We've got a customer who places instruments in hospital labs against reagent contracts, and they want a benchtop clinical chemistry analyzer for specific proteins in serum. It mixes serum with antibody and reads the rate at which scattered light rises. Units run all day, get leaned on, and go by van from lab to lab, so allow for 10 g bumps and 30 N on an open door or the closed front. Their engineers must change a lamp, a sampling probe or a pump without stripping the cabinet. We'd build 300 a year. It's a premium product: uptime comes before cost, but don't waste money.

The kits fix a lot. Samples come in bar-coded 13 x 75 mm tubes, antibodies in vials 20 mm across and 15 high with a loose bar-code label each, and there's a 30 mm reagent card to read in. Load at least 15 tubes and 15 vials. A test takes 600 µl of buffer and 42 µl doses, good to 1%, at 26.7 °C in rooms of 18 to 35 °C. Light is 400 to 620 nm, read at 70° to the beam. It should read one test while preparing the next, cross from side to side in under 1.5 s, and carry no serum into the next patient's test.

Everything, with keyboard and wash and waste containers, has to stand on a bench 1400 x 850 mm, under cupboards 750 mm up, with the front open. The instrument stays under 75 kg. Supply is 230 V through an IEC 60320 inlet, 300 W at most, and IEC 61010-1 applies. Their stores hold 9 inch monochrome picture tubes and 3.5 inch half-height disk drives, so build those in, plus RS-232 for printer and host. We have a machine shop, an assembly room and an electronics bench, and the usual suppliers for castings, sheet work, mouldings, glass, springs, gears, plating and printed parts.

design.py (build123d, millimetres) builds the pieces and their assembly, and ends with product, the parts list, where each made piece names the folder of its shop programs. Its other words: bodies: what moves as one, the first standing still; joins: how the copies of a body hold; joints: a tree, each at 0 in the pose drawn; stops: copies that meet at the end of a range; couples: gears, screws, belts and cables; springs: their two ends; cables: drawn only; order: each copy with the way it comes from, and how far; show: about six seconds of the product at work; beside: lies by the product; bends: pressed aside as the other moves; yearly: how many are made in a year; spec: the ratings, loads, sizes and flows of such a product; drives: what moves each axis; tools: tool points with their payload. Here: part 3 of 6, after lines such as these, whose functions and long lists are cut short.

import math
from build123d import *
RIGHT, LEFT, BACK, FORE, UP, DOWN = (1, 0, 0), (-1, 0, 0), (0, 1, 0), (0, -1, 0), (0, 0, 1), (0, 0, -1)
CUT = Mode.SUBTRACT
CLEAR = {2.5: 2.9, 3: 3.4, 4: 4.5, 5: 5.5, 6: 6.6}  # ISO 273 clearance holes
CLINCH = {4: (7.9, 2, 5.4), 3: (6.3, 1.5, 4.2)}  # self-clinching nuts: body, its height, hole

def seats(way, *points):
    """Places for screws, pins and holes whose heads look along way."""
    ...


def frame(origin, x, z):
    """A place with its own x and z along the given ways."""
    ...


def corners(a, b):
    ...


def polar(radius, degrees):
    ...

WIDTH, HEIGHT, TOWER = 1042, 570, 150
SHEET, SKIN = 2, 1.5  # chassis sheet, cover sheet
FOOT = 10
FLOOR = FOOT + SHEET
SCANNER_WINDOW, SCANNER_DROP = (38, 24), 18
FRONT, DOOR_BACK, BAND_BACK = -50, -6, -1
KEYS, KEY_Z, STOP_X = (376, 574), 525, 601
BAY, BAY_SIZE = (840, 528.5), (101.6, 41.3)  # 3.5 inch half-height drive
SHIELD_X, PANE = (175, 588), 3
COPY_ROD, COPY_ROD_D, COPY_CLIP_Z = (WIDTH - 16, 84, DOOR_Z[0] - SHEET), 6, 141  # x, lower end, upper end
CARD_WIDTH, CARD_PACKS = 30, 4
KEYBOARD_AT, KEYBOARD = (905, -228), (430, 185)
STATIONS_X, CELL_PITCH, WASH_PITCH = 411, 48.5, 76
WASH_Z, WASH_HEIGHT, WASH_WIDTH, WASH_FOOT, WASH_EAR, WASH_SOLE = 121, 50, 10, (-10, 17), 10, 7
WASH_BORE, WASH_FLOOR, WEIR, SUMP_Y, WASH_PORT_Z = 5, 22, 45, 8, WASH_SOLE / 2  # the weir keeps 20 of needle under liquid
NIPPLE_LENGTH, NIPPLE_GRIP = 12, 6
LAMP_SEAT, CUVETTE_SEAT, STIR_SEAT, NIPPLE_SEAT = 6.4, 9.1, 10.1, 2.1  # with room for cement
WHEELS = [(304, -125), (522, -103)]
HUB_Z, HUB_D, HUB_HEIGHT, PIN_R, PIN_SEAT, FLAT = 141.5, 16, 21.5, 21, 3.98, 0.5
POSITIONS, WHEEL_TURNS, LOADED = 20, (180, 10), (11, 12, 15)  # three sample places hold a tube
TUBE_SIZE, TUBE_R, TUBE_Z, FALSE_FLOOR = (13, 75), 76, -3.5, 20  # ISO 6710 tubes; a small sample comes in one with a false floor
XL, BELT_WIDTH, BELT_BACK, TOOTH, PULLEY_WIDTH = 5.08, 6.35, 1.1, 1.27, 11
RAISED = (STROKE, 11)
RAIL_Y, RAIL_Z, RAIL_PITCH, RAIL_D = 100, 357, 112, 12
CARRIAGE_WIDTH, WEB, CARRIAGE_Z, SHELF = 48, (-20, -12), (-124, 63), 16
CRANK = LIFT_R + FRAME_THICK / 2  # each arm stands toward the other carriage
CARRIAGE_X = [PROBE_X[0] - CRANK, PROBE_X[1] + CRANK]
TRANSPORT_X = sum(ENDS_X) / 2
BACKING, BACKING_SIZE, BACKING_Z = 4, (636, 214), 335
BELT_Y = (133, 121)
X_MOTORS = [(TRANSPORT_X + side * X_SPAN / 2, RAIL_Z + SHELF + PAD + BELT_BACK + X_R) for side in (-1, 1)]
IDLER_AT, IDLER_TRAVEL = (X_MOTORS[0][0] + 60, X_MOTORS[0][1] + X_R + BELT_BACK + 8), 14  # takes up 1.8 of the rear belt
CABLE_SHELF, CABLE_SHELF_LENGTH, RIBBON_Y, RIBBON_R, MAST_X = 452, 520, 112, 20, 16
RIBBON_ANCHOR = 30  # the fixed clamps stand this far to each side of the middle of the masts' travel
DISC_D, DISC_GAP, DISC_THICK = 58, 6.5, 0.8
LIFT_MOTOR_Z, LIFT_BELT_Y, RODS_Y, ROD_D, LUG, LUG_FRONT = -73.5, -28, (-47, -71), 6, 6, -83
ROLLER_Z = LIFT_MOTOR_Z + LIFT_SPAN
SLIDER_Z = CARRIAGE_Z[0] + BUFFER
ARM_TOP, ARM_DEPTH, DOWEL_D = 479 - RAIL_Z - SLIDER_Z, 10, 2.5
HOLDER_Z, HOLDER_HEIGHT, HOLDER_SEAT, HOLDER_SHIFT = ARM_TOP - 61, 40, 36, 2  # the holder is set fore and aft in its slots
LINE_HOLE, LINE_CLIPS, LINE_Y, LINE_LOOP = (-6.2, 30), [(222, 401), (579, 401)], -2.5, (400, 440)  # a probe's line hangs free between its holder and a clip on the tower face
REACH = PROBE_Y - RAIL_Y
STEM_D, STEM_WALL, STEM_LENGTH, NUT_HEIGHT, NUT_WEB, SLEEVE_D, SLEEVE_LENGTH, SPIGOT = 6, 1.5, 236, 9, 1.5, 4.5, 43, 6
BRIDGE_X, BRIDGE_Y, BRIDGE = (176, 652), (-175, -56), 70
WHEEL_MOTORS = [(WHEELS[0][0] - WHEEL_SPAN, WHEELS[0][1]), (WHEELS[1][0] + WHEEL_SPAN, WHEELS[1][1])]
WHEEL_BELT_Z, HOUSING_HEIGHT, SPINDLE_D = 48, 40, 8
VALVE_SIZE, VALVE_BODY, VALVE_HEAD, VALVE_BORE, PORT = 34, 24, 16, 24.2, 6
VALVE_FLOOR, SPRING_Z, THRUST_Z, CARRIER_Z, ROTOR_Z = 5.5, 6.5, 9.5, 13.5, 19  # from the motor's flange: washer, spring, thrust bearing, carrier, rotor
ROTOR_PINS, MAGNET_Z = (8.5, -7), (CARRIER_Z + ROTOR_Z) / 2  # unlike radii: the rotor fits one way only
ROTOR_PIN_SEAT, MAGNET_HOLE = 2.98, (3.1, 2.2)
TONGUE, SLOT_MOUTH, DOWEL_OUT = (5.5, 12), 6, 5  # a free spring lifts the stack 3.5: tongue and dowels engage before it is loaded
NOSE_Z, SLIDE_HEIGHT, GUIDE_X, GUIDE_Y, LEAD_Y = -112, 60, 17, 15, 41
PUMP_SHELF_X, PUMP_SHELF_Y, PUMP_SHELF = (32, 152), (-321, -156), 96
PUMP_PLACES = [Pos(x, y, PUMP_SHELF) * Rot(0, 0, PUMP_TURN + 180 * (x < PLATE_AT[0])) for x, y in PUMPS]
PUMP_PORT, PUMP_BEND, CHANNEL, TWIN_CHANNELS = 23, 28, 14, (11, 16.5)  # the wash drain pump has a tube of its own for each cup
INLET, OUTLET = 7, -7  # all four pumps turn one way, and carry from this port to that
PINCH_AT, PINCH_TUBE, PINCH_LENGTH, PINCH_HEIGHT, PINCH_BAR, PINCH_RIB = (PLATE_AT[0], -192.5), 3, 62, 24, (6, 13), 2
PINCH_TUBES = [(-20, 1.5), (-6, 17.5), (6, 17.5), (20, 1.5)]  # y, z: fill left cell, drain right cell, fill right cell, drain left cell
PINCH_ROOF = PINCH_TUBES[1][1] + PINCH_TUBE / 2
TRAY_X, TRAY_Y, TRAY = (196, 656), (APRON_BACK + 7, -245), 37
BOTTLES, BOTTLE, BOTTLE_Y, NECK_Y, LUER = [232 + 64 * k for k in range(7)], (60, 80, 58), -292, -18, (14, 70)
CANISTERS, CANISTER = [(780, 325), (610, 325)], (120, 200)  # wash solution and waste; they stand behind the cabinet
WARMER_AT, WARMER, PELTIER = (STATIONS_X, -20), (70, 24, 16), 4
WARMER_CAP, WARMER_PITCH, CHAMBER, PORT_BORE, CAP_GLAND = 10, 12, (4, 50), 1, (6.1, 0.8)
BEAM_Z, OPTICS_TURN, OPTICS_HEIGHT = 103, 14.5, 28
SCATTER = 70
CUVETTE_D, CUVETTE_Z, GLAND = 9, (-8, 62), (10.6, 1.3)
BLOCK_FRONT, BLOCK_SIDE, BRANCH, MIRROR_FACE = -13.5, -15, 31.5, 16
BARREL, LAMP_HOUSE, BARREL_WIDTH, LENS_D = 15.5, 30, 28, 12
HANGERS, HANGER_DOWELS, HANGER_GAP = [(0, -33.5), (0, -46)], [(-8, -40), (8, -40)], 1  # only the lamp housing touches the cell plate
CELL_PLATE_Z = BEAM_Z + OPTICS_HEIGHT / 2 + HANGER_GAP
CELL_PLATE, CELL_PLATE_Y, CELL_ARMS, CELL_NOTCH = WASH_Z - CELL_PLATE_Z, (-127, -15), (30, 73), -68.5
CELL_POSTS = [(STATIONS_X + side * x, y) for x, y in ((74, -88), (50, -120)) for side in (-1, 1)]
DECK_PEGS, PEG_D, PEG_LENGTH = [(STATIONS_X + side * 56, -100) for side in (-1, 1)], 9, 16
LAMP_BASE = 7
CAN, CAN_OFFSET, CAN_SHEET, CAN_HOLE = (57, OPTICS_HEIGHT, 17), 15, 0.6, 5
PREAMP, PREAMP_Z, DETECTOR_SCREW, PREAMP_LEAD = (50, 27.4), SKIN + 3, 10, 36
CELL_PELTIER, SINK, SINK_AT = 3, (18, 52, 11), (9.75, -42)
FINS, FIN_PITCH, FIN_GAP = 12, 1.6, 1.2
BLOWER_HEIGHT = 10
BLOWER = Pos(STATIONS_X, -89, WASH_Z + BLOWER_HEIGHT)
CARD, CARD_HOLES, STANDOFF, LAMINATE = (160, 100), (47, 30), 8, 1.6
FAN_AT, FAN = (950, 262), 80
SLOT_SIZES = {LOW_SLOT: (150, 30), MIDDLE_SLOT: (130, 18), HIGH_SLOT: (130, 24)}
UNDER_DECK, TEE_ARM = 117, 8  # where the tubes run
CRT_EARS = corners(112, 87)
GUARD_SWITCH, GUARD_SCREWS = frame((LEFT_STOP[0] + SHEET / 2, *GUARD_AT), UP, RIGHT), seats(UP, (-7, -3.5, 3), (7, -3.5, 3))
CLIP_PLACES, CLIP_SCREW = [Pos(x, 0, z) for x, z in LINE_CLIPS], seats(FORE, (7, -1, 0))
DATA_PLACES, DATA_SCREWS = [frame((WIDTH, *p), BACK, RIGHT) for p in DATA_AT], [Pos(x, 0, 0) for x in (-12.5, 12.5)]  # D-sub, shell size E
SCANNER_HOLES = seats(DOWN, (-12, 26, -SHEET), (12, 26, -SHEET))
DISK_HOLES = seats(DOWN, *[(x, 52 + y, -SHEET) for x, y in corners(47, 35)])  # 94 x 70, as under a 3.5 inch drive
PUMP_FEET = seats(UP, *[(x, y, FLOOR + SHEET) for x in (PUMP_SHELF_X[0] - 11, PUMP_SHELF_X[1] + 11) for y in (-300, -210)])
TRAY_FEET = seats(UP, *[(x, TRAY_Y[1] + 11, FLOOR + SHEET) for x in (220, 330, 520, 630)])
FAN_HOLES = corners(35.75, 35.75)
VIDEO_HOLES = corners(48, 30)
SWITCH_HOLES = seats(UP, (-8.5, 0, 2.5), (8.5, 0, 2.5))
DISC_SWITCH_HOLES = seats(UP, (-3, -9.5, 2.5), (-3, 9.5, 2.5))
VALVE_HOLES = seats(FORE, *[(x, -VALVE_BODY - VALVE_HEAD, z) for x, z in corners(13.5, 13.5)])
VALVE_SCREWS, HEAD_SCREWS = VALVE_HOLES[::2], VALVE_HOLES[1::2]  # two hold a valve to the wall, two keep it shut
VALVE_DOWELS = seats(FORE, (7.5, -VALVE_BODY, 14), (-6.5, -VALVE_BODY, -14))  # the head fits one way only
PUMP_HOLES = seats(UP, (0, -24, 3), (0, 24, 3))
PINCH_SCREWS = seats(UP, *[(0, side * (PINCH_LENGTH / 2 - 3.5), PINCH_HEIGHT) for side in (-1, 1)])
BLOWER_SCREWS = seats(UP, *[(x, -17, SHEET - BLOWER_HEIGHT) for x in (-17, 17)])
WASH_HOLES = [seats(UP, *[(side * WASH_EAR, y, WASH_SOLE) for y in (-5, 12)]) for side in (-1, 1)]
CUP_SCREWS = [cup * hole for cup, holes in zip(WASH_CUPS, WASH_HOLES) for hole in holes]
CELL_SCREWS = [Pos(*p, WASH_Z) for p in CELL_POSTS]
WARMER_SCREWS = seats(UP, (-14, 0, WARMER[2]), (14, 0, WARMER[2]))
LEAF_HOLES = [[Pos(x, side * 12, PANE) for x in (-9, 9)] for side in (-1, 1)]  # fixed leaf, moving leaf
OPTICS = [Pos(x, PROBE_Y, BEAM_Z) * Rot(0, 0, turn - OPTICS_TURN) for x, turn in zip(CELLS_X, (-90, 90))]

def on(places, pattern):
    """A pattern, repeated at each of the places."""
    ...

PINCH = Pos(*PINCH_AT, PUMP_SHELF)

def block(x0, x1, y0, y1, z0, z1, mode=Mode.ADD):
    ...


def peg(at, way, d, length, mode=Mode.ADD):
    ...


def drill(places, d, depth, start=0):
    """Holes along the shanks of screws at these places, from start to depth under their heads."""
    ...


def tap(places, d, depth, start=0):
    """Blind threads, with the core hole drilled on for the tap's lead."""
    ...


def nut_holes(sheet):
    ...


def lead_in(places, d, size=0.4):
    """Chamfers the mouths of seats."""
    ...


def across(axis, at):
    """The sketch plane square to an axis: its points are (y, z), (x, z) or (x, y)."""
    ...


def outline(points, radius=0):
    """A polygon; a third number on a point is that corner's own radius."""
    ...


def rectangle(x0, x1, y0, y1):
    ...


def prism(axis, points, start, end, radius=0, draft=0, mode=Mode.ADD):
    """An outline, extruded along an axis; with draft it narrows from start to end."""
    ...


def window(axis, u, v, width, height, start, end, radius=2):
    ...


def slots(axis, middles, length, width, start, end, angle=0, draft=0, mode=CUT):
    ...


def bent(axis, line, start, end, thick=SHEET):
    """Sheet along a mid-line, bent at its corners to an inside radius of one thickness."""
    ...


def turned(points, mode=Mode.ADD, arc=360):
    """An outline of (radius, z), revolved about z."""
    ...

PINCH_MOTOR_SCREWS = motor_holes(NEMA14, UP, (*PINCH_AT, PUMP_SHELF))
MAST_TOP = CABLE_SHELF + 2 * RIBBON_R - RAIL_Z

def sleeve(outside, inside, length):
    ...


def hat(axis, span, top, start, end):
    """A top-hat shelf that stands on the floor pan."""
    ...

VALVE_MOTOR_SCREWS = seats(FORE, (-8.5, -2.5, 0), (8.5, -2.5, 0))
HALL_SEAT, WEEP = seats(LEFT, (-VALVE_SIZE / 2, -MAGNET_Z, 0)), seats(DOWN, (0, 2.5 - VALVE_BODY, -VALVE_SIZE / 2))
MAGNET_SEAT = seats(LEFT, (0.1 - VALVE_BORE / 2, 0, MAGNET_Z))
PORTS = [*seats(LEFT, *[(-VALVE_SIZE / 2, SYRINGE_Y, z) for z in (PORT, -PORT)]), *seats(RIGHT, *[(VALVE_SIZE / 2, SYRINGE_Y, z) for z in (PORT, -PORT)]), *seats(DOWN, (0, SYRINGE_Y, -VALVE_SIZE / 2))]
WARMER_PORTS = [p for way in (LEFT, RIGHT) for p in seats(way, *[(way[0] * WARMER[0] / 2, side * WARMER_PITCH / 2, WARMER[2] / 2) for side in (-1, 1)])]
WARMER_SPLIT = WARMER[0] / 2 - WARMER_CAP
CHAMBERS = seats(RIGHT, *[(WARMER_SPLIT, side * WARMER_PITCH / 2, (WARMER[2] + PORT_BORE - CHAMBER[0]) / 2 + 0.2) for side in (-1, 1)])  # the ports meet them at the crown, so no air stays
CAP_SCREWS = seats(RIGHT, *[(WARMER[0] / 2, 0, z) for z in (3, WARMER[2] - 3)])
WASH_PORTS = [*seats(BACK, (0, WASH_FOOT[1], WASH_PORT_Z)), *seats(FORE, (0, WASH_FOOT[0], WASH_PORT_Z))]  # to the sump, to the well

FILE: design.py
def make_valve_body():
    half = VALVE_SIZE / 2
    with BuildPart() as body:
        prism("y", rectangle(-half, half, -half, half), 0, -VALVE_BODY, 2)
        drill(seats(FORE, (0, -VALVE_BODY, 0)), VALVE_BORE, VALVE_BODY - VALVE_FLOOR)
        lead_in(seats(FORE, (0, -VALVE_BODY, 0)), VALVE_BORE)
        drill(HALL_SEAT, 4.1, 6)
        drill(WEEP, 2.5, 6)  # behind a blocked needle the rotor lifts, and the liquid leaves here
        drill(seats(FORE, (0, -VALVE_BODY, 0)), 8.1, VALVE_BODY)
        drill(VALVE_MOTOR_SCREWS, CLEAR[3], 5)
        drill(VALVE_MOTOR_SCREWS, 6, 0, -4)
        drill(VALVE_SCREWS, CLEAR[3], VALVE_BODY + VALVE_HEAD)
        tap(HEAD_SCREWS, 3, VALVE_HEAD + 10.5)
        drill(VALVE_DOWELS, DOWEL_D - 0.02, VALVE_BODY)
    return body.part


def rotor_profile():
    """The spring's 80 N on the 21 mm land give 0.23 MPa, against 0.09 in the lines."""
    r = VALVE_BORE / 2 - 0.05
    return [(0, ROTOR_Z), (r, ROTOR_Z), (r, VALVE_BODY - 2), (10.5, VALVE_BODY - 2), (10.5, VALVE_BODY), (0, VALVE_BODY)]


def rotor_groove():
    """It joins the middle passage to one of the four ports."""
    with BuildSketch(Plane.XY.offset(VALVE_BODY), mode=Mode.PRIVATE) as groove, Locations((PORT / 2, PORT / 2)):
        SlotOverall(PORT * math.sqrt(2) + 1.6, 1.6, rotation=45)
    return groove.sketch, 0.8


def make_valve_rotor():
    """The origin is on the gear motor's flange."""
    groove, depth = rotor_groove()
    with BuildPart() as rotor:
        turned(rotor_profile())
        extrude(groove, -depth, mode=CUT)
        drill(seats(DOWN, *[(0, y, ROTOR_Z) for y in ROTOR_PINS]), 3.05, 2.8)
    return rotor.part


def carrier_profile():
    r = VALVE_BORE / 2 - 0.1
    return [(0, SLOT_MOUTH), (4.55, SLOT_MOUTH), (4.95, SLOT_MOUTH + 0.4), (4.95, CARRIER_Z), (r, CARRIER_Z), (r, ROTOR_Z), (0, ROTOR_Z)]


def carrier_slot():
    """It slides on the shaft's tongue, so that the spring follows the rotor's wear."""
    return across("z", SLOT_MOUTH) * outline(rectangle(-7, 7, -1.53, 1.53), 1.4), TONGUE[1] + 0.5 - SLOT_MOUTH


def make_valve_carrier():
    """Backs the PTFE rotor over its whole face, turns it by two pins, and carries the magnet that marks port 0."""
    with BuildPart() as carrier:
        turned(carrier_profile())
        extrude(*carrier_slot(), mode=CUT)
        drill([Pos(0, y, ROTOR_Z) for y in ROTOR_PINS], ROTOR_PIN_SEAT, ROTOR_Z - CARRIER_Z)
        drill(MAGNET_SEAT, *MAGNET_HOLE)
    return carrier.part


def make_valve_head():
    half = VALVE_SIZE / 2
    with BuildPart() as head:
        prism("y", rectangle(-half, half, -half, half), -VALVE_BODY, -VALVE_BODY - VALVE_HEAD, 2)
        drill(VALVE_HOLES, CLEAR[3], VALVE_HEAD)
        drill(VALVE_DOWELS, DOWEL_D + 0.02, 0, -VALVE_HEAD)
        tap(PORTS, 6, 6)  # M6 x 1 flat-bottom tube ports
        drill(PORTS[:4], 1.6, half - PORT + 1)
        drill(PORTS[4:], 1.6, half + 1)
        drill(seats(BACK, *[(x, -VALVE_BODY, z) for x, z in corners(PORT, PORT) + [(0, 0)]]), 1.2, VALVE_HEAD / 2)
    return head.part


def make_pump_shelf():
    with BuildPart() as shelf:
        hat("y", PUMP_SHELF_X, PUMP_SHELF, *PUMP_SHELF_Y)
        drill(PUMP_PLACES, 29, SHEET)
        drill([PINCH], 22.3, SHEET)  # NEMA 14 pilot
        nut_holes("Pump shelf")
        drill(PINCH_MOTOR_SCREWS, CLEAR[3], SHEET)
        drill(PUMP_FEET, CLEAR[4], SHEET)
        window("x", -255, 52, 90, 48, PUMP_SHELF_X[0] - 1, PUMP_SHELF_X[1] + 1, 6)  # air from the vents
    return shelf.part


def pinch_recess():
    return outline(rectangle(-5.1, 5.1, -24.1, 24.1), 3)


def pinch_notches():
    """They hold the left cell's tubes down on the shelf."""
    return [outline(rectangle(-14, 14, y - PINCH_TUBE / 2, y + PINCH_TUBE / 2), 1.3) for y, _ in PINCH_TUBES[::3]]


def make_pinch_body():
    with BuildPart() as body:
        prism("z", rectangle(-9.5, 9.5, -PINCH_LENGTH / 2, PINCH_LENGTH / 2), 0, PINCH_HEIGHT, 2)
        extrude(pinch_recess(), PINCH_ROOF, mode=CUT)
        for notch in pinch_notches():
            extrude(notch, PINCH_TUBE - 0.2, mode=CUT)
        drill(seats(RIGHT, *[(9.5, y, z) for y, z in PINCH_TUBES[1:3]]), PINCH_TUBE, 19)
        drill(PINCH_SCREWS, CLEAR[3], PINCH_HEIGHT)
    return body.part


def make_pinch_bar():
    """Raised, it shuts the right cell's tubes against the body's roof; lowered, the left cell's against the shelf."""
    low, high = PINCH_BAR
    with BuildPart() as bar:
        prism("z", rectangle(-5, 5, -24, 24), low, high, 3)
        for side in (-1, 1):
            block(-1, 1, *sorted((side * 2.5, side * 12)), high, high + PINCH_RIB)
            block(-1, 1, *sorted((side * 14, side * 24)), low - PINCH_RIB, low)
        drill([Pos(0, 0, high)], 3, high - low)
    return bar.part


def make_bottle_tray():
    top, low = TRAY - SHEET / 2, FLOOR + SHEET / 2
    with BuildPart() as tray:
        bent("x", [(TRAY_Y[0], top), (TRAY_Y[1] - 1, top), (TRAY_Y[1] - 1, low), (TRAY_Y[1] + 19, low)], *TRAY_X)
        drill(TRAY_FEET, CLEAR[4], SHEET)
        nut_holes("Bottle tray")
        for x in BOTTLES:
            window("z", x, BOTTLE_Y, 40.5, 56.5, TRAY - SHEET, TRAY, 6)  # takes the bottle's foot
    return tray.part


def warmer_end(ports, start, end):
    """A length of the buffer block with its two M6 x 1 flat-bottom ports; tube and ferrule both bear on their floors."""
    _, width, height = WARMER
    prism("z", rectangle(start, end, -width / 2, width / 2), 0, height, 1)
    tap(ports, 6, 6)
    drill(ports, PORT_BORE, WARMER_CAP)


def make_buffer_block():
    """Each chamber holds one dose of buffer, 600 microlitres, and brings it to 26.7 C between tests."""
    with BuildPart() as warmer:
        warmer_end(WARMER_PORTS[:2], -WARMER[0] / 2, WARMER_SPLIT)
        drill(CHAMBERS, *CHAMBER)
        drill(CHAMBERS, *CAP_GLAND)  # squeezes the O-ring by a fifth
        tap(CAP_SCREWS, 3, WARMER_CAP + 6)
        drill(WARMER_SCREWS, CLEAR[3], WARMER[2])
        drill([Pos(0, 0, WARMER[2])], 3.1, 8)
    return warmer.part

def make_buffer_cap():
    with BuildPart() as cap:
        warmer_end(WARMER_PORTS[2:], WARMER_SPLIT, WARMER[0] / 2)
        drill(CAP_SCREWS, CLEAR[3], WARMER_CAP)
    return cap.part


def wash_basin():
    """The well opens into it."""
    r = WASH_WIDTH / 2 - 1.5
    return across("z", WASH_HEIGHT) * outline(rectangle(-r, r, -r, SUMP_Y + r), r - 0.1)


def wash_port(place):
    drill([place], NIPPLE_SEAT, NIPPLE_GRIP)
    drill([place], 1.5, 9)


def wash_station(side, passage):
    """A cup on a foot with an ear for two screws; a passage leads from the well's floor to the front port."""
    outward = (-1, 1)[side]
    with BuildPart() as cup:
        prism("z", rectangle(*sorted((outward * (WASH_EAR + 4), -outward * (WASH_WIDTH / 2 + 1))), *WASH_FOOT), 0, WASH_SOLE, 1.5)
        slots("z", [(0, SUMP_Y / 2)], WASH_WIDTH + SUMP_Y, WASH_WIDTH, 0, WASH_HEIGHT, 90, mode=Mode.ADD)
        extrude(wash_basin(), WEIR - WASH_HEIGHT, mode=CUT)
        drill([Pos(0, 0, WEIR)], WASH_BORE, WEIR - WASH_FLOOR)
        drill([Pos(0, 0, WEIR)], passage, WEIR - WASH_PORT_Z + 1)
        wash_port(WASH_PORTS[1])
        drill(WASH_HOLES[side], CLEAR[3], WASH_SOLE)
    return cup.part


def make_wash_cup():
    """The wash pump feeds the well from below. Rinse rises round the needle, and falls over the basin's floor into the sump, which is pumped dry."""
    with BuildPart() as cup:
        add(wash_station(0, 4))
        drill([Pos(0, SUMP_Y, WEIR)], WASH_BORE, WEIR - WASH_PORT_Z + 1)
        wash_port(WASH_PORTS[0])
    return cup.part


def make_sample_wash_cup():
    """The well drains through its floor. The probe purges into it while the pump runs; with the pump at rest, 600 microlitres of its clean diluent fill it."""
    return wash_station(1, 3.5)


def make_nipple():
    """Silicone tube of 1.5 bore is stretched over it."""
    return sleeve(2, 1.4, NIPPLE_LENGTH)


# ---- Optics module

BRANCH_WAY = (*polar(1, 90 - SCATTER), 0)
MIRROR_WAY = (*polar(1, 135), 0)
DETECTORS = [frame((BLOCK_SIDE, 0, 0), FORE, LEFT), frame((*polar(BRANCH, 90 - SCATTER), 0), (*polar(1, -SCATTER), 0), BRANCH_WAY)]
DETECTOR_SCREWS = [Pos(0, y, PREAMP_Z + LAMINATE) for y in (-DETECTOR_SCREW, DETECTOR_SCREW)]
MIRROR = frame((*(Vector(MIRROR_WAY) * MIRROR_FACE + Vector(*polar(12, 45))),), (*polar(1, 45), 0), MIRROR_WAY)
MIRROR_SCREWS = [Pos(0, y, SHEET) for y in (-10.5, 10.5)]
BARREL_FRONT = BLOCK_FRONT - BARREL
LAMP_END = BARREL_FRONT - LAMP_HOUSE
BARREL_SCREWS = seats(FORE, *[(x, BLOCK_FRONT - 3.5, 0) for x in (-10, 10)])
LAMP_SCREWS = seats(FORE, *[(side * 9.5, LAMP_END, side * 8) for side in (-1, 1)])
LAMP_TOP = OPTICS_HEIGHT / 2 + HANGER_GAP
HANGER_SCREWS, HANGER_PINS = ([Pos(*p, LAMP_TOP + CELL_PLATE) for p in points] for points in (HANGERS, HANGER_DOWELS))
LAMP_LOCK = seats(UP, (0, LAMP_END + 4, LAMP_TOP))
FOOT_D, FOOT_SEAT, FOOT_Z = 14, 14.1, (-38, CUVETTE_Z[0] + 3)
FOOT_PORTS = [p for turn, z in ((40, -17), (130, -17), (220, -17)) for p in seats((*polar(1, turn), 0), (*polar(FOOT_D / 2, turn), z))]  # fill, buffer, drain
THERMISTOR_AT, MIRROR_RECESS = (14, 21), 3.2


def mirror_recess():
    return Plane(MIRROR) * outline(rectangle(-9, 9, -7, 7), 2.3)


def make_optics_block():
    half = OPTICS_HEIGHT / 2
    end = [(DETECTORS[1] * Pos(x, 0, 0)).position for x in (15.5, -10)]
    with BuildPart() as body:
        prism("z", [(BLOCK_SIDE, BLOCK_FRONT), (BARREL_WIDTH / 2, BLOCK_FRONT), (end[0].X, end[0].Y), (end[1].X, end[1].Y), (20.2, 18.2, 3.2), (10.6, 28.8),
                    (28.8 - MIRROR_FACE * math.sqrt(2), 28.8), (10.7 - MIRROR_FACE * math.sqrt(2), 10.7, 3.2), (BLOCK_SIDE, 10.7)], -half, half)
        drill([Pos(0, 0, half)], CUVETTE_D + 0.1, OPTICS_HEIGHT)
        drill(seats(DOWN, (0, 0, -half)), FOOT_SEAT, half + FOOT_Z[1])
        beam = seats(FORE, (0, BLOCK_FRONT, 0))
        drill(beam, 12.8, 4.2)  # filter
        drill(beam, 7.5, 44)
        drill(DETECTORS[:1], 12, 5.5)  # port at 90 degrees
        drill(DETECTORS[:1], 5.5, 13)
        drill(DETECTORS[1:], 12.8, 22)  # detector and filter at 70 degrees
        drill(DETECTORS[1:], 8.1, 25)
        drill(DETECTORS[1:], 6, 29)
        lead_in([Pos(0, 0, half)], CUVETTE_D + 0.1)
        lead_in(seats(DOWN, (0, 0, -half)), FOOT_SEAT)
        lead_in(beam + DETECTORS[1:], 12.8)
        extrude(mirror_recess(), -MIRROR_RECESS, mode=CUT)
        drill(seats(LEFT, (-10, 18.1, 0)), 6, 21)  # trap for the straight beam
        drill([Pos(*THERMISTOR_AT, half)], 3.1, 8)
        tap(BARREL_SCREWS, 3, 9)
        tap(on(DETECTORS, DETECTOR_SCREWS), 3, 11.5)
        tap(on([MIRROR], MIRROR_SCREWS), 2.5, 7)
    return body.part


def make_lens_barrel():
    """Of acetal, so that the lamp's heat stays out of the cell."""
    half = OPTICS_HEIGHT / 2
    with BuildPart() as barrel:
        block(-BARREL_WIDTH / 2, BARREL_WIDTH / 2, BARREL_FRONT, BLOCK_FRONT, -half, half)
        mouth = seats(FORE, (0, BARREL_FRONT, 0))
        drill(mouth, LENS_D + 0.1, BARREL - 2.5)
        lead_in(mouth, LENS_D + 0.1)
        drill(mouth, 9.5, BARREL)
        drill(BARREL_SCREWS, CLEAR[3], 4)
        drill(BARREL_SCREWS, 6, 0, -BARREL)
        tap(LAMP_SCREWS, 3, LAMP_HOUSE + 11.5)
    return barrel.part


def make_lamp_housing():
    """The lamp's base stops on a shoulder, so a new lamp needs no focusing; its set screw is turned from above."""
    with BuildPart() as house:
        block(-BARREL_WIDTH / 2, BARREL_WIDTH / 2, LAMP_END, BARREL_FRONT, -OPTICS_HEIGHT / 2, LAMP_TOP)
        mouth, back = seats(BACK, (0, BARREL_FRONT, 0)), seats(FORE, (0, LAMP_END, 0))
        drill(mouth, 11, 6.5)
        drill(mouth, 10, 11.3)
        drill(mouth, 4.8, 14)
        drill(back, 5.5, 16.3)
        drill(back, LAMP_SEAT, LAMP_BASE)
        lead_in(back, LAMP_SEAT)
        drill(LAMP_SCREWS, CLEAR[3], LAMP_HOUSE)
        tap(HANGER_SCREWS, 3, CELL_PLATE + 6)
        drill(HANGER_PINS, DOWEL_D + 0.05, CELL_PLATE + 4)
        drill(LAMP_LOCK, 3, LAMP_TOP)
    return house.part


def make_cell_plate():
    """Stands on the wheel bridge. Both optics modules hang under its arms; the wash cups and the blower stand on it."""
    (front, back), (inner, outer), (post, waist) = CELL_PLATE_Y, CELL_ARMS, CELL_POSTS[1]
    wide = post - STATIONS_X + 7
    half = [(wide, front), (wide, waist + 7), (outer, waist + 15), (outer, back), (inner, back), (inner, CELL_NOTCH)]
    with BuildPart() as plate:
        prism("z", [(STATIONS_X + side * x, y) for side in (1, -1) for x, y in half[::side]], CELL_PLATE_Z, WASH_Z, 2)
        drill(CELL_SCREWS, CLEAR[4], CELL_PLATE)
        drill(on(OPTICS, HANGER_SCREWS), CLEAR[3], CELL_PLATE)
        drill(on(OPTICS, HANGER_PINS), DOWEL_D - 0.02, CELL_PLATE)
        drill(CUP_SCREWS + on([BLOWER], BLOWER_SCREWS), 3, WASH_SOLE + CELL_PLATE)
        drill([BLOWER], 26, BLOWER_HEIGHT + CELL_PLATE)
        drill([Pos(*DECK_PEGS[0], WASH_Z)], PEG_D + 0.3, CELL_PLATE)
        slots("z", DECK_PEGS[1:], PEG_D + 2, PEG_D + 0.3, CELL_PLATE_Z, WASH_Z)
    return plate.part


def make_lens_ring():
    return sleeve(LENS_D, 9.5, 4)


def make_detector_ring():
    return sleeve(12.7, 10, 4)


def make_mirror_plate():
    with BuildPart() as plate:
        prism("z", rectangle(-10.5, 10.5, -OPTICS_HEIGHT / 2, OPTICS_HEIGHT / 2), 0, SHEET, 1)
        drill(MIRROR_SCREWS, CLEAR[2.5], SHEET)
    return plate.part


def can_plan(inset=0):
    return rectangle(CAN_OFFSET - CAN[0] / 2 + inset, CAN_OFFSET + CAN[0] / 2 - inset, -CAN[1] / 2 + inset, CAN[1] / 2 - inset)


def make_preamp_plate():
    with BuildPart() as plate:
        prism("z", can_plan(), 0, SKIN, 0.5)
        drill([Pos(0, 0, SKIN)], 9, SKIN)
        drill(DETECTOR_SCREWS, CLEAR[3], 10)
    return plate.part


def make_preamp_spacer():
    """Of brass: it joins plate and can to the ground pads round the board's screw holes."""
    with BuildPart() as spacer:
        prism("z", rectangle(-7, 7, -13.5, 13.5), SKIN, PREAMP_Z, 2)
        drill([Pos(0, 0, 5)], 10, 5)
        drill(DETECTOR_SCREWS, CLEAR[3], 10)
    return spacer.part


def make_preamp_can():
    """Screens the preamplifier; its four walls spring onto the plate."""
    t = CAN_SHEET
    (x0, y0), _, (x1, y1), _ = can_plan(0.15 - t / 2)
    with BuildPart() as can:
        bent("x", [(y0, 0), (y0, CAN[2]), (y1, CAN[2]), (y1, 0)], x0 + 3 * t, x1 - 3 * t, t)
        bent("y", [(x0, 0), (x0, CAN[2]), (x1, CAN[2]), (x1, 0)], y0 + 3 * t, y1 - 3 * t, t)
        drill([Pos(PREAMP_LEAD, 0, CAN[2] + t)], CAN_HOLE, 2 * t)
    return can.part


def make_cuvette_foot():
    low, high = FOOT_Z
    with BuildPart() as foot:
        turned([(STIR_SEAT / 2, low), (FOOT_D / 2, low), (FOOT_D / 2, high - 0.5), (FOOT_D / 2 - 0.3, high), (CUVETTE_SEAT / 2, high), (CUVETTE_SEAT / 2, CUVETTE_Z[0]), (0.75, CUVETTE_Z[0]),
                (0.75, -18), (0, -18), (0, -20), (STIR_SEAT / 2, -20)])
        drill([Pos(0, 0, high)], *GLAND)  # squeezes the O-ring by a fifth
        drill(FOOT_PORTS, NIPPLE_SEAT, FOOT_D / 2)
    return foot.part


# ---- Circuit boards


def make_card():
    with BuildPart() as card:
        prism("z", rectangle(-CARD[0] / 2, CARD[0] / 2, -CARD[1] / 2, CARD[1] / 2), 0, LAMINATE)
        drill([Pos(*p, LAMINATE) for p in corners(*CARD_HOLES)], 3.2, LAMINATE)
    return card.part


def make_preamp_board():
    with BuildPart() as board:
        prism("z", rectangle(CAN_OFFSET - PREAMP[0] / 2, CAN_OFFSET + PREAMP[0] / 2, -PREAMP[1] / 2, PREAMP[1] / 2), 0, LAMINATE)
        drill([Pos(0, y, LAMINATE) for y in (-DETECTOR_SCREW, DETECTOR_SCREW)], 3.2, LAMINATE)
    return board.part


# ---- Standard parts


def socket(z, size, depth):
    with BuildSketch(Plane.XY.offset(z)) as key:
        RegularPolygon(size / 2, 6, major_radius=False)
    extrude(key.sketch, -depth, mode=CUT)


def cap_screw(d, length):  # ISO 4762
    head, key = {2.5: (4.5, 2), 3: (5.5, 2.5), 4: (7, 3), 5: (8.5, 4)}[d]
    with BuildPart() as screw:
        turned([(0, -length), (d / 2, -length), (d / 2, 0), (head / 2, 0), (head / 2, 0.9 * d), (0.45 * head, d), (0, d)])
        socket(d, key, 0.55 * d)
    return screw.part


def button_screw(d, length):  # ISO 7380
    head, height, key = {3: (5.7, 1.65, 2)}[d]
    with BuildPart() as screw:
        with BuildSketch(Plane.XZ):
            with BuildLine():
                side = Polyline((0.6 * key, height), (0, height), (0, -length), (d / 2, -length), (d / 2, 0), (head / 2, 0), (head / 2, 0.15 * height))
                RadiusArc(side @ 0, side @ 1, 0.6 * head)
            make_face()
        revolve()
        socket(height, key, 0.35 * d)
    return screw.part


def pan_screw(d, length):  # ISO 7045
    head, height = {3: (5.6, 2.4), 4: (8, 3.1)}[d]
    with BuildPart() as screw:
        turned([(0, -length), (d / 2, -length), (d / 2, 0), (head / 2, 0), (head / 2, 0.45 * height), (0.3 * head, height), (0, height)])
        for a, b in ((0.25 * head, 0.12 * d), (0.12 * d, 0.25 * head)):
            block(-a, a, -b, b, 0.4 * height, height, CUT)
    return screw.part


def set_screw(d, length):  # ISO 4026; the origin is its top
    with BuildPart() as screw:
        turned([(0, -length), (0.35 * d, -length), (d / 2, 0.15 * d - length), (d / 2, 0), (0, 0)])
        socket(0, d / 2, 1.5)
    return screw.part


def hexagon(flats, height, bore=0):
    with BuildPart() as nut:
        with BuildSketch():
            RegularPolygon(flats / 2, 6, major_radius=False)
            if bore:
                Circle(bore / 2, mode=CUT)
        extrude(amount=height)
    return nut.part


def lock_nut(d):  # ISO 10511
    flats, body, height = {3: (5.5, 2.4, 4), 4: (7, 3.2, 5), 5: (8, 4.7, 6.2)}[d]
    with BuildPart() as nut:
        add(hexagon(flats, body, d))
        turned(rectangle(d / 2, 0.47 * flats, body, height))
    return nut.part


def clinch_nut(d):
    body, height, hole = CLINCH[d]
    with BuildPart() as nut:
        turned([(d / 2, -0.9), (hole / 2, -0.9), (hole / 2, 0), (body / 2, 0), (body / 2, height), (d / 2, height)])
    return nut.part


def hex_spacer(length, stud):
    with BuildPart() as post:
        add(hexagon(7, length))
        peg((0, 0, length), UP, 4, stud)
        drill(seats(DOWN, (0, 0, 0)), 4, 10)
    return post.part


def ring(outside, inside, start, end):
    with BuildPart() as part:
        turned(rectangle(inside / 2, outside / 2, start, end))
    return part.part


def dowel(d, length):  # ISO 2338
    with BuildPart() as pin:
        peg((0, 0, 0), UP, d, length)
        chamfer(pin.edges().filter_by(GeomType.CIRCLE), d / 10)
    return pin.part


def line_clip():
    with BuildPart() as clip:
        peg((0, LINE_Y, -4), UP, -2 * LINE_Y - 0.2, 8)
        block(0, 11, -1, 0, -4, 4)
        peg((0, LINE_Y, -4), UP, 2.6, 8, CUT)
        drill(CLIP_SCREW, CLEAR[3], 1)
    return clip.part


def ribbon_clamp():
    with BuildPart() as clamp:
        block(-7, 7, -10, 10, 0, 5)
        block(-7, 7, -7, 7, 1, 4, CUT)
    return clamp.part


def copy_clip():
    with BuildPart() as clip:
        peg((0, 0, -5), UP, COPY_ROD_D + 5, 10)
        prism("x", [(-18, -6), (-18, 6), (0, 3), (18, 4), (18, -4), (0, -3)], -2, 2, 1)
        peg((0, 0, -6), UP, COPY_ROD_D - 0.08, 12, CUT)
    return clip.part


def earth_lug():
    with BuildPart() as lug:
        add(ring(8, 4.3, 0, 0.8))
        block(3, 8, -1.6, 1.6, 0, 0.8)
        peg((7, 0, 2), RIGHT, 4, 7)
    return lug.part


def bearing_ring(outside, inside, width):
    with BuildPart() as part:
        turned(rectangle(inside / 2, outside / 2, 0, width))
        chamfer(part.edges().filter_by(GeomType.CIRCLE), 0.3)
    return part.part


def o_ring(bore, cord):
    with BuildPart() as part:
        Torus((bore + cord) / 2, cord / 2)
    return part.part


def foot():
    with BuildPart() as part:
        turned([(0, -FOOT), (12, -FOOT), (15, 0), (2, 0), (2, 6), (0, 6)])
    return part.part


def grommet(hole, bore, sheet=SHEET):
    with BuildPart() as part:
        turned([(bore / 2, -1.5), (hole / 2 + 2, -1.5), (hole / 2 + 2, 0), (hole / 2, 0), (hole / 2, sheet), (hole / 2 + 1, sheet), (hole / 2, sheet + 1.5), (bore / 2, sheet + 1.5)])
    return part.part


def edge_strip(slot):
    """Lines a cable slot in the rear wall."""
    width, height = SLOT_SIZES[slot]
    with BuildPart() as strip:
        for lip, start, end in ((2, -1.5, 0), (0, 0, SHEET), (0.6, SHEET, SHEET + 1.5)):
            prism("y", rectangle(-width / 2 - lip, width / 2 + lip, -height / 2 - lip, height / 2 + lip), start, end, 5 + lip)
        window("y", 0, 0, width - 3, height - 3, -1.5, SHEET + 1.5, 3.5)
    return strip.part


# ---- Bought units. A motor's origin is the middle of its flange, and its shaft points to +z.


def stator(size, length, square, thread, pilot, bore, rise=1.6):
    with BuildPart() as motor:
        for start, end, corner in ((-length, 7 - length, 2.5), (7 - length, -7, 6), (-7, 0, 2.5)):
            with BuildSketch(Plane.XY.offset(start)) as plan:
                Rectangle(size, size)
                chamfer(plan.vertices(), corner)
            extrude(amount=end - start)
        peg((0, 0, 0), UP, pilot, rise)
        block(-6, 6, size / 2, size / 2 + 5, 1 - length, 8 - length)  # keyed socket
        drill([Pos(0, 0, rise)], bore + 0.1, length - 4)
        drill([Pos(*p) for p in corners(square / 2, square / 2)], thread, 7)
    return motor.part


def shaft(d, inside, outside):
    with BuildPart() as part:
        peg((0, 0, -inside), UP, d, inside + outside)
    return part.part


def pinch_shaft():
    with BuildPart() as part:
        peg((0, 0, -18), UP, 5, 18 + SHEET + PINCH_BAR[0])
        peg((0, 0, SHEET + PINCH_BAR[0]), UP, 3, 6)
    return part.part


def lead_nut():
    """A spring in the collar under its flange spreads its two halves against the thread."""
    with BuildPart() as nut:
        turned([(4.05, -19), (6, -19), (6, -3.5), (11, -3.5), (11, 0), (5.1, 0), (5.1, 11), (4.05, 11)])
        drill([Pos(x, 0, 0) for x in (-8, 8)], 3, 3.5)
    return nut.part


def pulley(teeth, radius, bore):
    """A flanged XL pulley, with a set screw between two teeth."""
    half = PULLEY_WIDTH / 2
    with BuildPart() as part:
        with BuildSketch():
            Circle(radius)
            with PolarLocations(radius, teeth):
                Rectangle(2.8, 1.8, mode=CUT)
        extrude(amount=half - 1, both=True)
        for z in (-half, half - 1):
            peg((0, 0, z), UP, 2 * radius + 5, 1)
        drill([Pos(0, 0, half)], bore, PULLEY_WIDTH)
        drill(seats(RIGHT, (radius, 0, 0)), 3, radius)
    return part.part


def belt(span, r0, r1, riding=0):
    """A toothed belt round a pulley at the origin and a wheel at x = span; riding: the teeth that lie on it, if it is a plain roller."""
    # Teeth in mesh, in a clamp or on the straights are left out
    lean = math.degrees(math.acos((r0 - r1) / span))
    with BuildPart() as part:
        with BuildSketch():
            for grow, mode in ((BELT_BACK, Mode.ADD), (0, CUT)):
                (ax, ay), (bx, by) = polar(r0 + grow, lean), polar(r1 + grow, lean)
                with BuildLine():
                    Line((ax, ay), (span + bx, by))
                    ThreePointArc((span + bx, by), (span + r1 + grow, 0), (span + bx, -by))
                    Line((span + bx, -by), (ax, -ay))
                    ThreePointArc((ax, -ay), (-r0 - grow, 0), (ax, ay))
                make_face(mode=mode)
            if riding:
                with Locations((span, 0)), PolarLocations(r1 - TOOTH, riding, 90 / riding - 90, 180):
                    Rectangle(TOOTH + 0.3, 1.4, align=(Align.MIN, Align.CENTER))
        extrude(amount=BELT_WIDTH / 2, both=True)
    return part.part


def flag_switch():
    with BuildPart() as switch:
        slots("z", [(0, 0)], 23, 6.4, 0, 2.5, mode=Mode.ADD)
        block(-5.2, 5.2, -3.2, 3.2, 0, 11)
        block(-1.6, 1.6, -4, 4, 3, 11, CUT)
        drill(SWITCH_HOLES, 3.2, 2.5)
    return switch.part


def disc_switch():
    with BuildPart() as switch:
        slots("z", [(-3, 0)], 25, 6, 0, 2.5, 90, mode=Mode.ADD)
        block(-6, 9, -3.2, 3.2, 0, 12)
        block(0, 9, -4, 4, DISC_GAP - 2, DISC_GAP + 2, CUT)
        drill(DISC_SWITCH_HOLES, 3.2, 2.5)
    return switch.part


def gear_motor():
    with BuildPart() as motor:
        turned([(3.05, 2), (4, 2), (4, 0), (12.5, 0), (12.5, -21), (12.2, -21), (12.2, -52), (10, -52), (10, -58), (0, -58), (0, -12), (3.05, -12)])
        drill([Pos(x, 0, 0) for x in (-8.5, 8.5)], 3, 5)
    return motor.part


def tongued_shaft():
    root, end = TONGUE
    with BuildPart() as part:
        peg((0, 0, -12), UP, 6, 12 + end)
        for side in (-1, 1):
            prism("x", [(side * 4, root), (side * 1.5, root), (side * 1.5, end - 1), (side * 0.9, end), (side * 4, end)], -4, 4, mode=CUT)
    return part.part


def fitting():
    """Nut and ferrule; the ferrule seals on the port's floor."""
    with BuildPart() as part:
        turned([(0.85, -8), (2.4, -8), (2.4, -4.5), (3, -4.5), (3, 1), (4, 1), (4, 8), (3.2, 9), (0.85, 9)])
    return part.part


def barb(root, end, d):
    """The outline of a hose barb for tube of this bore, from its root to its end."""
    crest = end + (root - end) / 2
    return [(0.6 * d, root), (0.6 * d, crest), (0.8 * d, crest), (0.55 * d, end)]


def tee():
    """The run lies along x, the branch along z."""
    with BuildPart() as arm:
        turned([(0, 2), *barb(2, TEE_ARM, 1.5), (0, TEE_ARM)])
    with BuildPart() as part:
        Box(4, 4, 4)
        with Locations(*[place for side in (LEFT, RIGHT, UP) for place in seats(side, (0, 0, 0))]):
            add(arm.part)
        peg((-TEE_ARM, 0, 0), RIGHT, 1.3, 2 * TEE_ARM, CUT)
        peg((0, 0, 0), UP, 1.2, TEE_ARM, CUT)
    return part.part


def union():
    """Its collar bears on the outside of the panel, at z = 0."""
    with BuildPart() as part:
        turned([(0.65, -16), *barb(-10, -16, 1.5)[::-1], (3, -10), (3, 0), (5.5, 0), (5.5, 3), *barb(3, 13, 3), (0.65, 13)])
    return part.part


def canister():
    d, height = CANISTER
    with BuildPart() as part:
        turned([(0, 0), (d / 2, 0, 6), (d / 2, height - 18, 12), (26, height), (26, height + 18), (0, height + 18)])
        turned([(0, 1.5), (d / 2 - 1.5, 1.5, 5), (d / 2 - 1.5, height - 19, 11), (22, height), (22, height + 15), (0, height + 15)], CUT)
        peg((0, 0, 6), UP, 5, height + 22)  # dip tube
        peg((0, 0, 6), UP, 3, height + 22, CUT)
        peg((14, 0, 20), UP, 6, height + 2)  # stem of the float switch
        drill([Pos(-14, 0, height + 18)], 2, 3)  # vent
    return part.part


def data_socket():
    with BuildPart() as part:
        add(unit(-15.5, 15.5, -6.3, 6.3, -SHEET - 5, -SHEET, DATA_SCREWS, 3, 7))
        prism("z", [(-8.5, 4.2), (8.5, 4.2), (7, -4.2), (-7, -4.2)], -10, 4, 2)
        prism("z", [(-8, 3.8), (8, 3.8), (6.6, -3.8), (-6.6, -3.8)], -SHEET, 4, 1.6, mode=CUT)
    return part.part


def syringe_barrel():
    """1 ml over 60 mm; its PTFE nose seals on the port's floor. The origin is the valve's lower face."""
    with BuildPart() as barrel:
        turned([(0.75, 8), (2.4, 8), (2.4, 4.5), (3, 4.5), (3, -1), (6, -1), (6, -8), (5, -8), (5, -76), (6, -76), (6, -82), (2.3, -82), (2.3, -5), (0.75, -5)])
    return barrel.part


def plunger():
    """The origin is the hole in its button."""
    tip = -VALVE_SIZE / 2 - 6 - NOSE_Z
    with BuildPart() as part:
        turned([(0, 5), (1.5, 5), (1.5, tip - 5), (2.28, tip - 5), (2.28, tip), (0, tip)])
        block(-5, 5, -5, 5, -5, 5)
        drill(seats(FORE, (0, -5, 0)), 3.2, 10)
    return part.part


def pump_case(*channels):
    """The ports point to +x, a pair at each channel's height."""
    with BuildPart() as pump:
        prism("z", [(0, -31.5, 4), (21, 0, 16), (0, 31.5, 4), (-21, 0, 16)], 0, 3)
        turned([(0, -44), (14, -44), (14, 0), (17, 0), (17, 21), (13.1, 21), (13.1, 6), (2.05, 6), (2.05, -10), (0, -10)])
        for y in (INLET, OUTLET):
            for z in channels:
                peg((14, y, z), RIGHT, 2.5, PUMP_PORT - 14)
        drill([Pos(0, 0, 6)], 4.1, 16)
        drill(PUMP_HOLES, 3.3, 3)
    return pump.part


def pump_rotor():
    with BuildPart() as rotor:
        peg((0, 0, -10), UP, 4, 30)
        peg((0, 0, 6.2), UP, 22, 2)
        with PolarLocations(8, 3), Locations((0, 0, 13.5)):
            Cylinder(4.5, 11)
    return rotor.part


def bottle():
    """The dip tube belongs to the cap: the line comes off its Luer elbow, and the bottle is drawn out by its neck."""
    (width, depth, height), (reach, level) = BOTTLE, LUER
    with BuildPart() as part:
        prism("z", rectangle(-width / 2, width / 2, -depth / 2, depth / 2), 0, height, 8)
        fillet(part.edges().group_by(Axis.Z)[-1], 6)
        prism("z", rectangle(-20, 20, -28, 28), -2, 0, 6)
        peg((0, NECK_Y, height), UP, 28, 9)
        prism("z", rectangle(1.2 - width / 2, width / 2 - 1.2, 1.2 - depth / 2, depth / 2 - 1.2), 1.2, height - 4, 7, mode=CUT)
        peg((0, NECK_Y, 3), UP, 3, level - 3)
        peg((0, NECK_Y - 3, level), BACK, 5, reach + 3)
        peg((0, NECK_Y, 3), UP, 1.4, level - 3, CUT)
        peg((0, NECK_Y - 1, level), BACK, 1.7, reach + 1, CUT)
        drill([Pos(8, NECK_Y, height + 9)], 1, 14)  # vent
    return part.part


def vessel(d, height, neck):
    """An open vial."""
    r, n = d / 2, neck / 2
    with BuildPart() as part:
        turned([(0, 0), (r, 0), (r, height - 5), (n, height - 3), (n, height), (n - 0.9, height), (n - 0.9, height - 3.4), (r - 0.9, height - 5.4), (r - 0.9, 1), (0, 1)])
    return part.part


def sample_tube(false_floor=0):
    r, length = TUBE_SIZE[0] / 2, TUBE_SIZE[1]
    with BuildPart() as part:
        for radius, mode in ((r, Mode.ADD), (r - 0.9, CUT)):
            with BuildSketch(Plane.XZ):
                with BuildLine():
                    Polyline((radius, r), (radius, length), (0, length), (0, r - radius))
                    CenterArc((0, r), radius, -90, 90)
                make_face()
            revolve(axis=Axis.Z, mode=mode)
        if false_floor:
            turned([(0, false_floor), (r - 0.5, false_floor + 12), (r - 0.5, false_floor + 10), (0, false_floor - 2)])
    return part.part


def cuvette():
    (low, high), r = CUVETTE_Z, CUVETTE_D / 2
    with BuildPart() as glass:
        turned([(r - 0.7, low), (r, low), (r, high - 9), (r + 1.3, high - 3.5), (8, high - 0.8), (8, high), (7.4, high), (r + 0.6, high - 3.2), (r - 0.7, high - 9)])
    return glass.part


def stir_bar():
    with BuildPart() as bar:
        Cylinder(1.1, 5.5, rotation=(90, 0, 0))
        fillet(bar.edges().filter_by(GeomType.CIRCLE), 1)
    return bar.part


def stir_rotor():
    with BuildPart() as part:
        peg((0, 0, -8), UP, 1.4, 9)
        peg((0, 0, 0.5), UP, 8, 3)
    return part.part


def stir_motor():
    with BuildPart() as part:
        peg((0, 0, -17), UP, 10, 17)
        drill([Pos(0, 0, 0)], 1.5, 8)
    return part.part


def lens(d, edge, crown):
    """Plano-convex, flat on z = 0."""
    with BuildPart() as part:
        with BuildSketch(Plane.XZ):
            with BuildLine():
                Polyline((0, edge + crown), (0, 0), (d / 2, 0), (d / 2, edge))
                TangentArc((0, edge + crown), (d / 2, edge), tangent=(1, 0))
            make_face()
        revolve(axis=Axis.Z)
    return part.part


def lamp():
    with BuildPart() as part:
        turned([(0, -3), (3.15, -3), (3.15, LAMP_BASE), (2.6, LAMP_BASE), (2.6, 14.5, 2.4), (0, 14.5)])
    return part.part


def lamp_plug():
    with BuildPart() as part:
        turned([(0, -12), (4, -12), (4, -0.5), (3.14, -0.5), (3.14, -3), (0, -3)])
    return part.part


def reed_switch():
    with BuildPart() as switch:
        block(-11.5, 11.5, -7, 7, 0, 3)
        block(-11.5, 11.5, 0, 7, 0, 6)
        drill(GUARD_SCREWS, CLEAR[2.5], 3)
    return switch.part


def slab(x, y, z):
    with BuildPart() as part:
        block(-x / 2, x / 2, -y / 2, y / 2, 0, z)
    return part.part


def heat_sink():
    with BuildPart() as sink:
        add(slab(*SINK))
        with GridLocations(FIN_PITCH, 1, FINS - 1, 1), Locations((0, 0, 2)):
            Box(FIN_GAP, *SINK[1:], align=(Align.CENTER, Align.CENTER, Align.MIN), mode=CUT)
    return sink.part


def blower():
    """Draws from below, and blows toward +y."""
    with BuildPart() as part:
        prism("z", rectangle(-20, 20, -20, 20), -BLOWER_HEIGHT, SHEET - BLOWER_HEIGHT, 3)
        peg((0, 0, 0), DOWN, 38, BLOWER_HEIGHT)
        block(-19, 19, 0, 20, -BLOWER_HEIGHT, 0)
        peg((0, 0, -BLOWER_HEIGHT), UP, 26, 8.5, CUT)
        block(-17.5, 17.5, 0, 20, -8.5, -1.5, CUT)
        peg((0, 0, -8), UP, 16, 7)
        drill(BLOWER_SCREWS, CLEAR[3], SHEET)
    return part.part


def unit(x0, x1, y0, y1, z0, z1, holes, d, depth):
    """A boxed unit with tapped holes."""
    with BuildPart() as part:
        block(x0, x1, y0, y1, z0, z1)
        drill(holes, d, depth)
    return part.part


def scanner():
    with BuildPart() as part:
        add(unit(-23, 23, 0.5, 44, 0, 35, SCANNER_HOLES, 3, 8))
        window("y", 0, SCANNER_DROP, 32, 18, 0, 3)
        peg((0, 3, SCANNER_DROP - 2), FORE, 8, 2)
    return part.part


def card_reader():
    """The origin is the middle of its mouth."""
    with BuildPart() as part:
        add(unit(-24, 24, SHEET, 32, -30, 16, seats(FORE, (-14, 0, -24), (14, 0, -24)), 3, 8))
        for depth, low in ((8, -4), (28, 0)):
            block(-CARD_WIDTH / 2 - 1, CARD_WIDTH / 2 + 1, 0, depth, low, 1.5, CUT)
    return part.part


def disk_drive():
    width, height = BAY_SIZE
    with BuildPart() as part:
        add(unit(-width / 2, width / 2, FRONT - SHEET + 1, 95, 0, height, DISK_HOLES, 3, 8))
        block(-45, 45, FRONT - SHEET, FRONT + 2, 24, 28, CUT)
        block(26, 40, FRONT - SHEET, FRONT + 2, 10, 15)
    return part.part


def crt():
    """9 inch tube. The origin is the middle of its ears, on the tower face."""
    with BuildPart() as tube:
        with Locations((0, 370, 0)):
            Sphere(400, rotation=(0, 0, 90))
        prism("y", rectangle(-106, 106, -81, 81), -31, 16, 24, mode=Mode.INTERSECT)
        for y, (width, height, corner) in ((16, (212, 162, 24)), (60, (150, 120, 30)), (118, (52, 52, 24))):
            with BuildSketch(across("y", y)):
                RectangleRounded(width, height, corner)
        loft(ruled=True)
        peg((0, 112, 0), BACK, 66, 32)
        peg((0, 144, 0), BACK, 21, 48)
        peg((0, 192, 0), BACK, 30, 12)
        for x, z in CRT_EARS:
            slots("y", [(x * 0.92, z * 0.9)], 38, 14, -SHEET, 0, math.degrees(math.atan2(z, x)), mode=Mode.ADD)
        drill(seats(FORE, *[(x, -SHEET, z) for x, z in CRT_EARS]), 5, SHEET)
    return tube.part


def video_unit():
    with BuildPart() as part:
        block(-53, 53, -35, 35, 0, SKIN)
        block(-43, 43, -35, 35, 0, 45)
        drill([Pos(*p, SKIN) for p in VIDEO_HOLES], CLEAR[3], SKIN)
    return part.part


def fan():
    with BuildPart() as part:
        prism("z", rectangle(-FAN / 2, FAN / 2, -FAN / 2, FAN / 2), 0, 25, 4)
        drill([Pos(0, 0, 25)], FAN - 4, 25)
        peg((0, 0, 0), UP, 32, 23)
        with PolarLocations(26, 4):
            Box(26, 4, 2.5, align=(Align.CENTER, Align.CENTER, Align.MIN))
        with PolarLocations(25, 7), Locations((0, 0, 13)):
            Box(21, 19, 1.2, rotation=(40, 0, 0))
        drill([Pos(*p, 25) for p in FAN_HOLES], CLEAR[4], 25)
    return part.part


def panel_part(width, height, depth, grip, rim=1.5, rise=2.5):
    """Snaps into a square hole; the panel's face is z = 0."""
    with BuildPart() as part:
        block(-width / 2, width / 2, -height / 2, height / 2, -depth, 0)
        block(-width / 2 - rim, width / 2 + rim, -height / 2 - rim, height / 2 + rim, 0, 2)
        for side in (-1, 1):
            prism("y", [(side * (width / 2 - 1), -grip), (side * (width / 2 + 0.6), -grip), (side * (width / 2 - 1), -grip - 6)], -3, 3)
        block(2 - width / 2, width / 2 - 2, 1.5 - height / 2, height / 2 - 1.5, 2, 2 + rise)
    return part.part


def stop_button():
    with BuildPart() as part:
        turned([(0, -26), (8, -26), (8, 0), (10.5, 0), (10.5, 2), (8, 2.5), (7.5, 1.5), (7, 3.5), (0, 4)])
    return part.part


def key_strip():
    length = KEYS[1] - KEYS[0]
    with BuildPart() as strip:
        slots("z", [(0, 0)], length, 16, 0, 1, mode=Mode.ADD)
        slots("z", [(k * length / 3, 0) for k in (-1, 0, 1)], length / 3 - 5, 12, 1, 1.8, mode=Mode.ADD)
    return strip.part

def hinge_leaf(side):
    """Half of a friction hinge about x: -1 the fixed leaf, 1 the moving one."""
    with BuildPart() as leaf:
        block(-15, 15, *sorted((side * 3.4, side * 17)), PANE / 2, PANE)
        for x0, x1 in ([(-7, 7)] if side > 0 else [(-15, -7.1), (7.1, 15)]):
            peg((x0, 0, 0), RIGHT, 6, x1 - x0)
            block(x0, x1, *sorted((0, side * 4)), PANE / 2, PANE)
        peg((-8, 0, 0), RIGHT, 3 if side < 0 else 3.05, 16, Mode.ADD if side < 0 else CUT)
        drill(LEAF_HOLES[side > 0], CLEAR[3], 2)
    return leaf.part


def card_pack():
    """Reagent and calibration cards, as they lean in their pocket."""
    with BuildPart() as pack:
        prism("x", [(-2, 0), (-44, 0), (-40, 42), (-31, 42), (-30, 54), (-20, 54), (-19, 63), (-2, 63)], -CARD_WIDTH / 2, CARD_WIDTH / 2)
    return pack.part


def keyboard():
    width, depth = KEYBOARD
    slope = 5
    with BuildPart() as part:
        prism("x", [(-depth / 2, 0), (depth / 2, 0), (depth / 2, 18 + depth * math.tan(math.radians(slope)), 4), (-depth / 2, 18, 6)], -width / 2, width / 2)
    return part.part


def key_caps():
    with BuildPart() as keys:
        block(-200, 200, -62, 62, 0, 1)
        with Locations((-47.5, 0, 1)), GridLocations(19, 19, 16, 6):
            Box(16, 16, 7, align=(Align.CENTER, Align.CENTER, Align.MIN))
        with Locations((161.5, 0, 1)), GridLocations(19, 19, 4, 6):
            Box(16, 16, 7, align=(Align.CENTER, Align.CENTER, Align.MIN))
    return keys.part


# ---- Where the copies stand. Twin modules come antibody side first.

HERE = [Location()]
CARRIAGES = [Pos(x, RAIL_Y, RAIL_Z) for x in CARRIAGE_X]
SLIDERS = [carriage * Pos(0, 0, SLIDER_Z + up) for carriage, up in zip(CARRIAGES, RAISED)]
FRAMES = [slider * Pos(side * CRANK, 0, 0) for slider, side in zip(SLIDERS, (1, -1))]
HOLDERS = on(FRAMES, [Pos(0, REACH, HOLDER_Z)])
STEMS = on(HOLDERS, [Pos(0, 0, HOLDER_SEAT - STEM_LENGTH)])
X_AXLES = [frame((x, TOWER, z), RIGHT, FORE) for x, z in X_MOTORS]
X_PULLEYS = [axle * Pos(0, 0, TOWER - y) for axle, y in zip(X_AXLES, BELT_Y)]
X_ROLLERS = [axle * Pos(0, 0, TOWER - y) for axle, y in zip(X_AXLES[::-1], BELT_Y)]
IDLER = frame((IDLER_AT[0], BELT_Y[0], IDLER_AT[1]), RIGHT, FORE)
RIBBON_ENDS = on(CARRIAGES, [Pos(MAST_X, RIBBON_Y - RAIL_Y, MAST_TOP)]) + [Pos(TRANSPORT_X + MAST_X + side * RIBBON_ANCHOR, RIBBON_Y, CABLE_SHELF) for side in (-1, 1)]
LIFT_AXLES = on(CARRIAGES, [frame((0, WEB[1], LIFT_MOTOR_Z), RIGHT, FORE)])
LIFT_PULLEYS = on(CARRIAGES, [frame((0, LIFT_BELT_Y, LIFT_MOTOR_Z), RIGHT, FORE)])
LIFT_ROLLERS = on(CARRIAGES, [frame((0, LIFT_BELT_Y, ROLLER_Z), RIGHT, FORE)])
HUBS = [Pos(*p, HUB_Z) * Rot(0, 0, turn) for p, turn in zip(WHEELS, WHEEL_TURNS)]
WHEEL_AXLES = [frame((*p, BRIDGE), LEFT, DOWN) for p in WHEEL_MOTORS]
WHEEL_BELTS, PINIONS = ([Pos(*p, WHEEL_BELT_Z) * Rot(0, 0, turn) for p, turn in zip(points, (180, 0))] for points in (WHEELS, WHEEL_MOTORS))
WHEEL_PULLEYS = on(HUBS, [Pos(0, 0, WHEEL_BELT_Z - HUB_Z)])
DISCS = on(X_AXLES, [Pos(0, 0, BACKING + DISC_GAP)]) + on(HUBS, [frame((0, 0, BRIDGE - SHEET - DISC_GAP - HUB_Z), RIGHT, DOWN)])
ON_FLAT = [Pos(0, 0, -FLAT)]
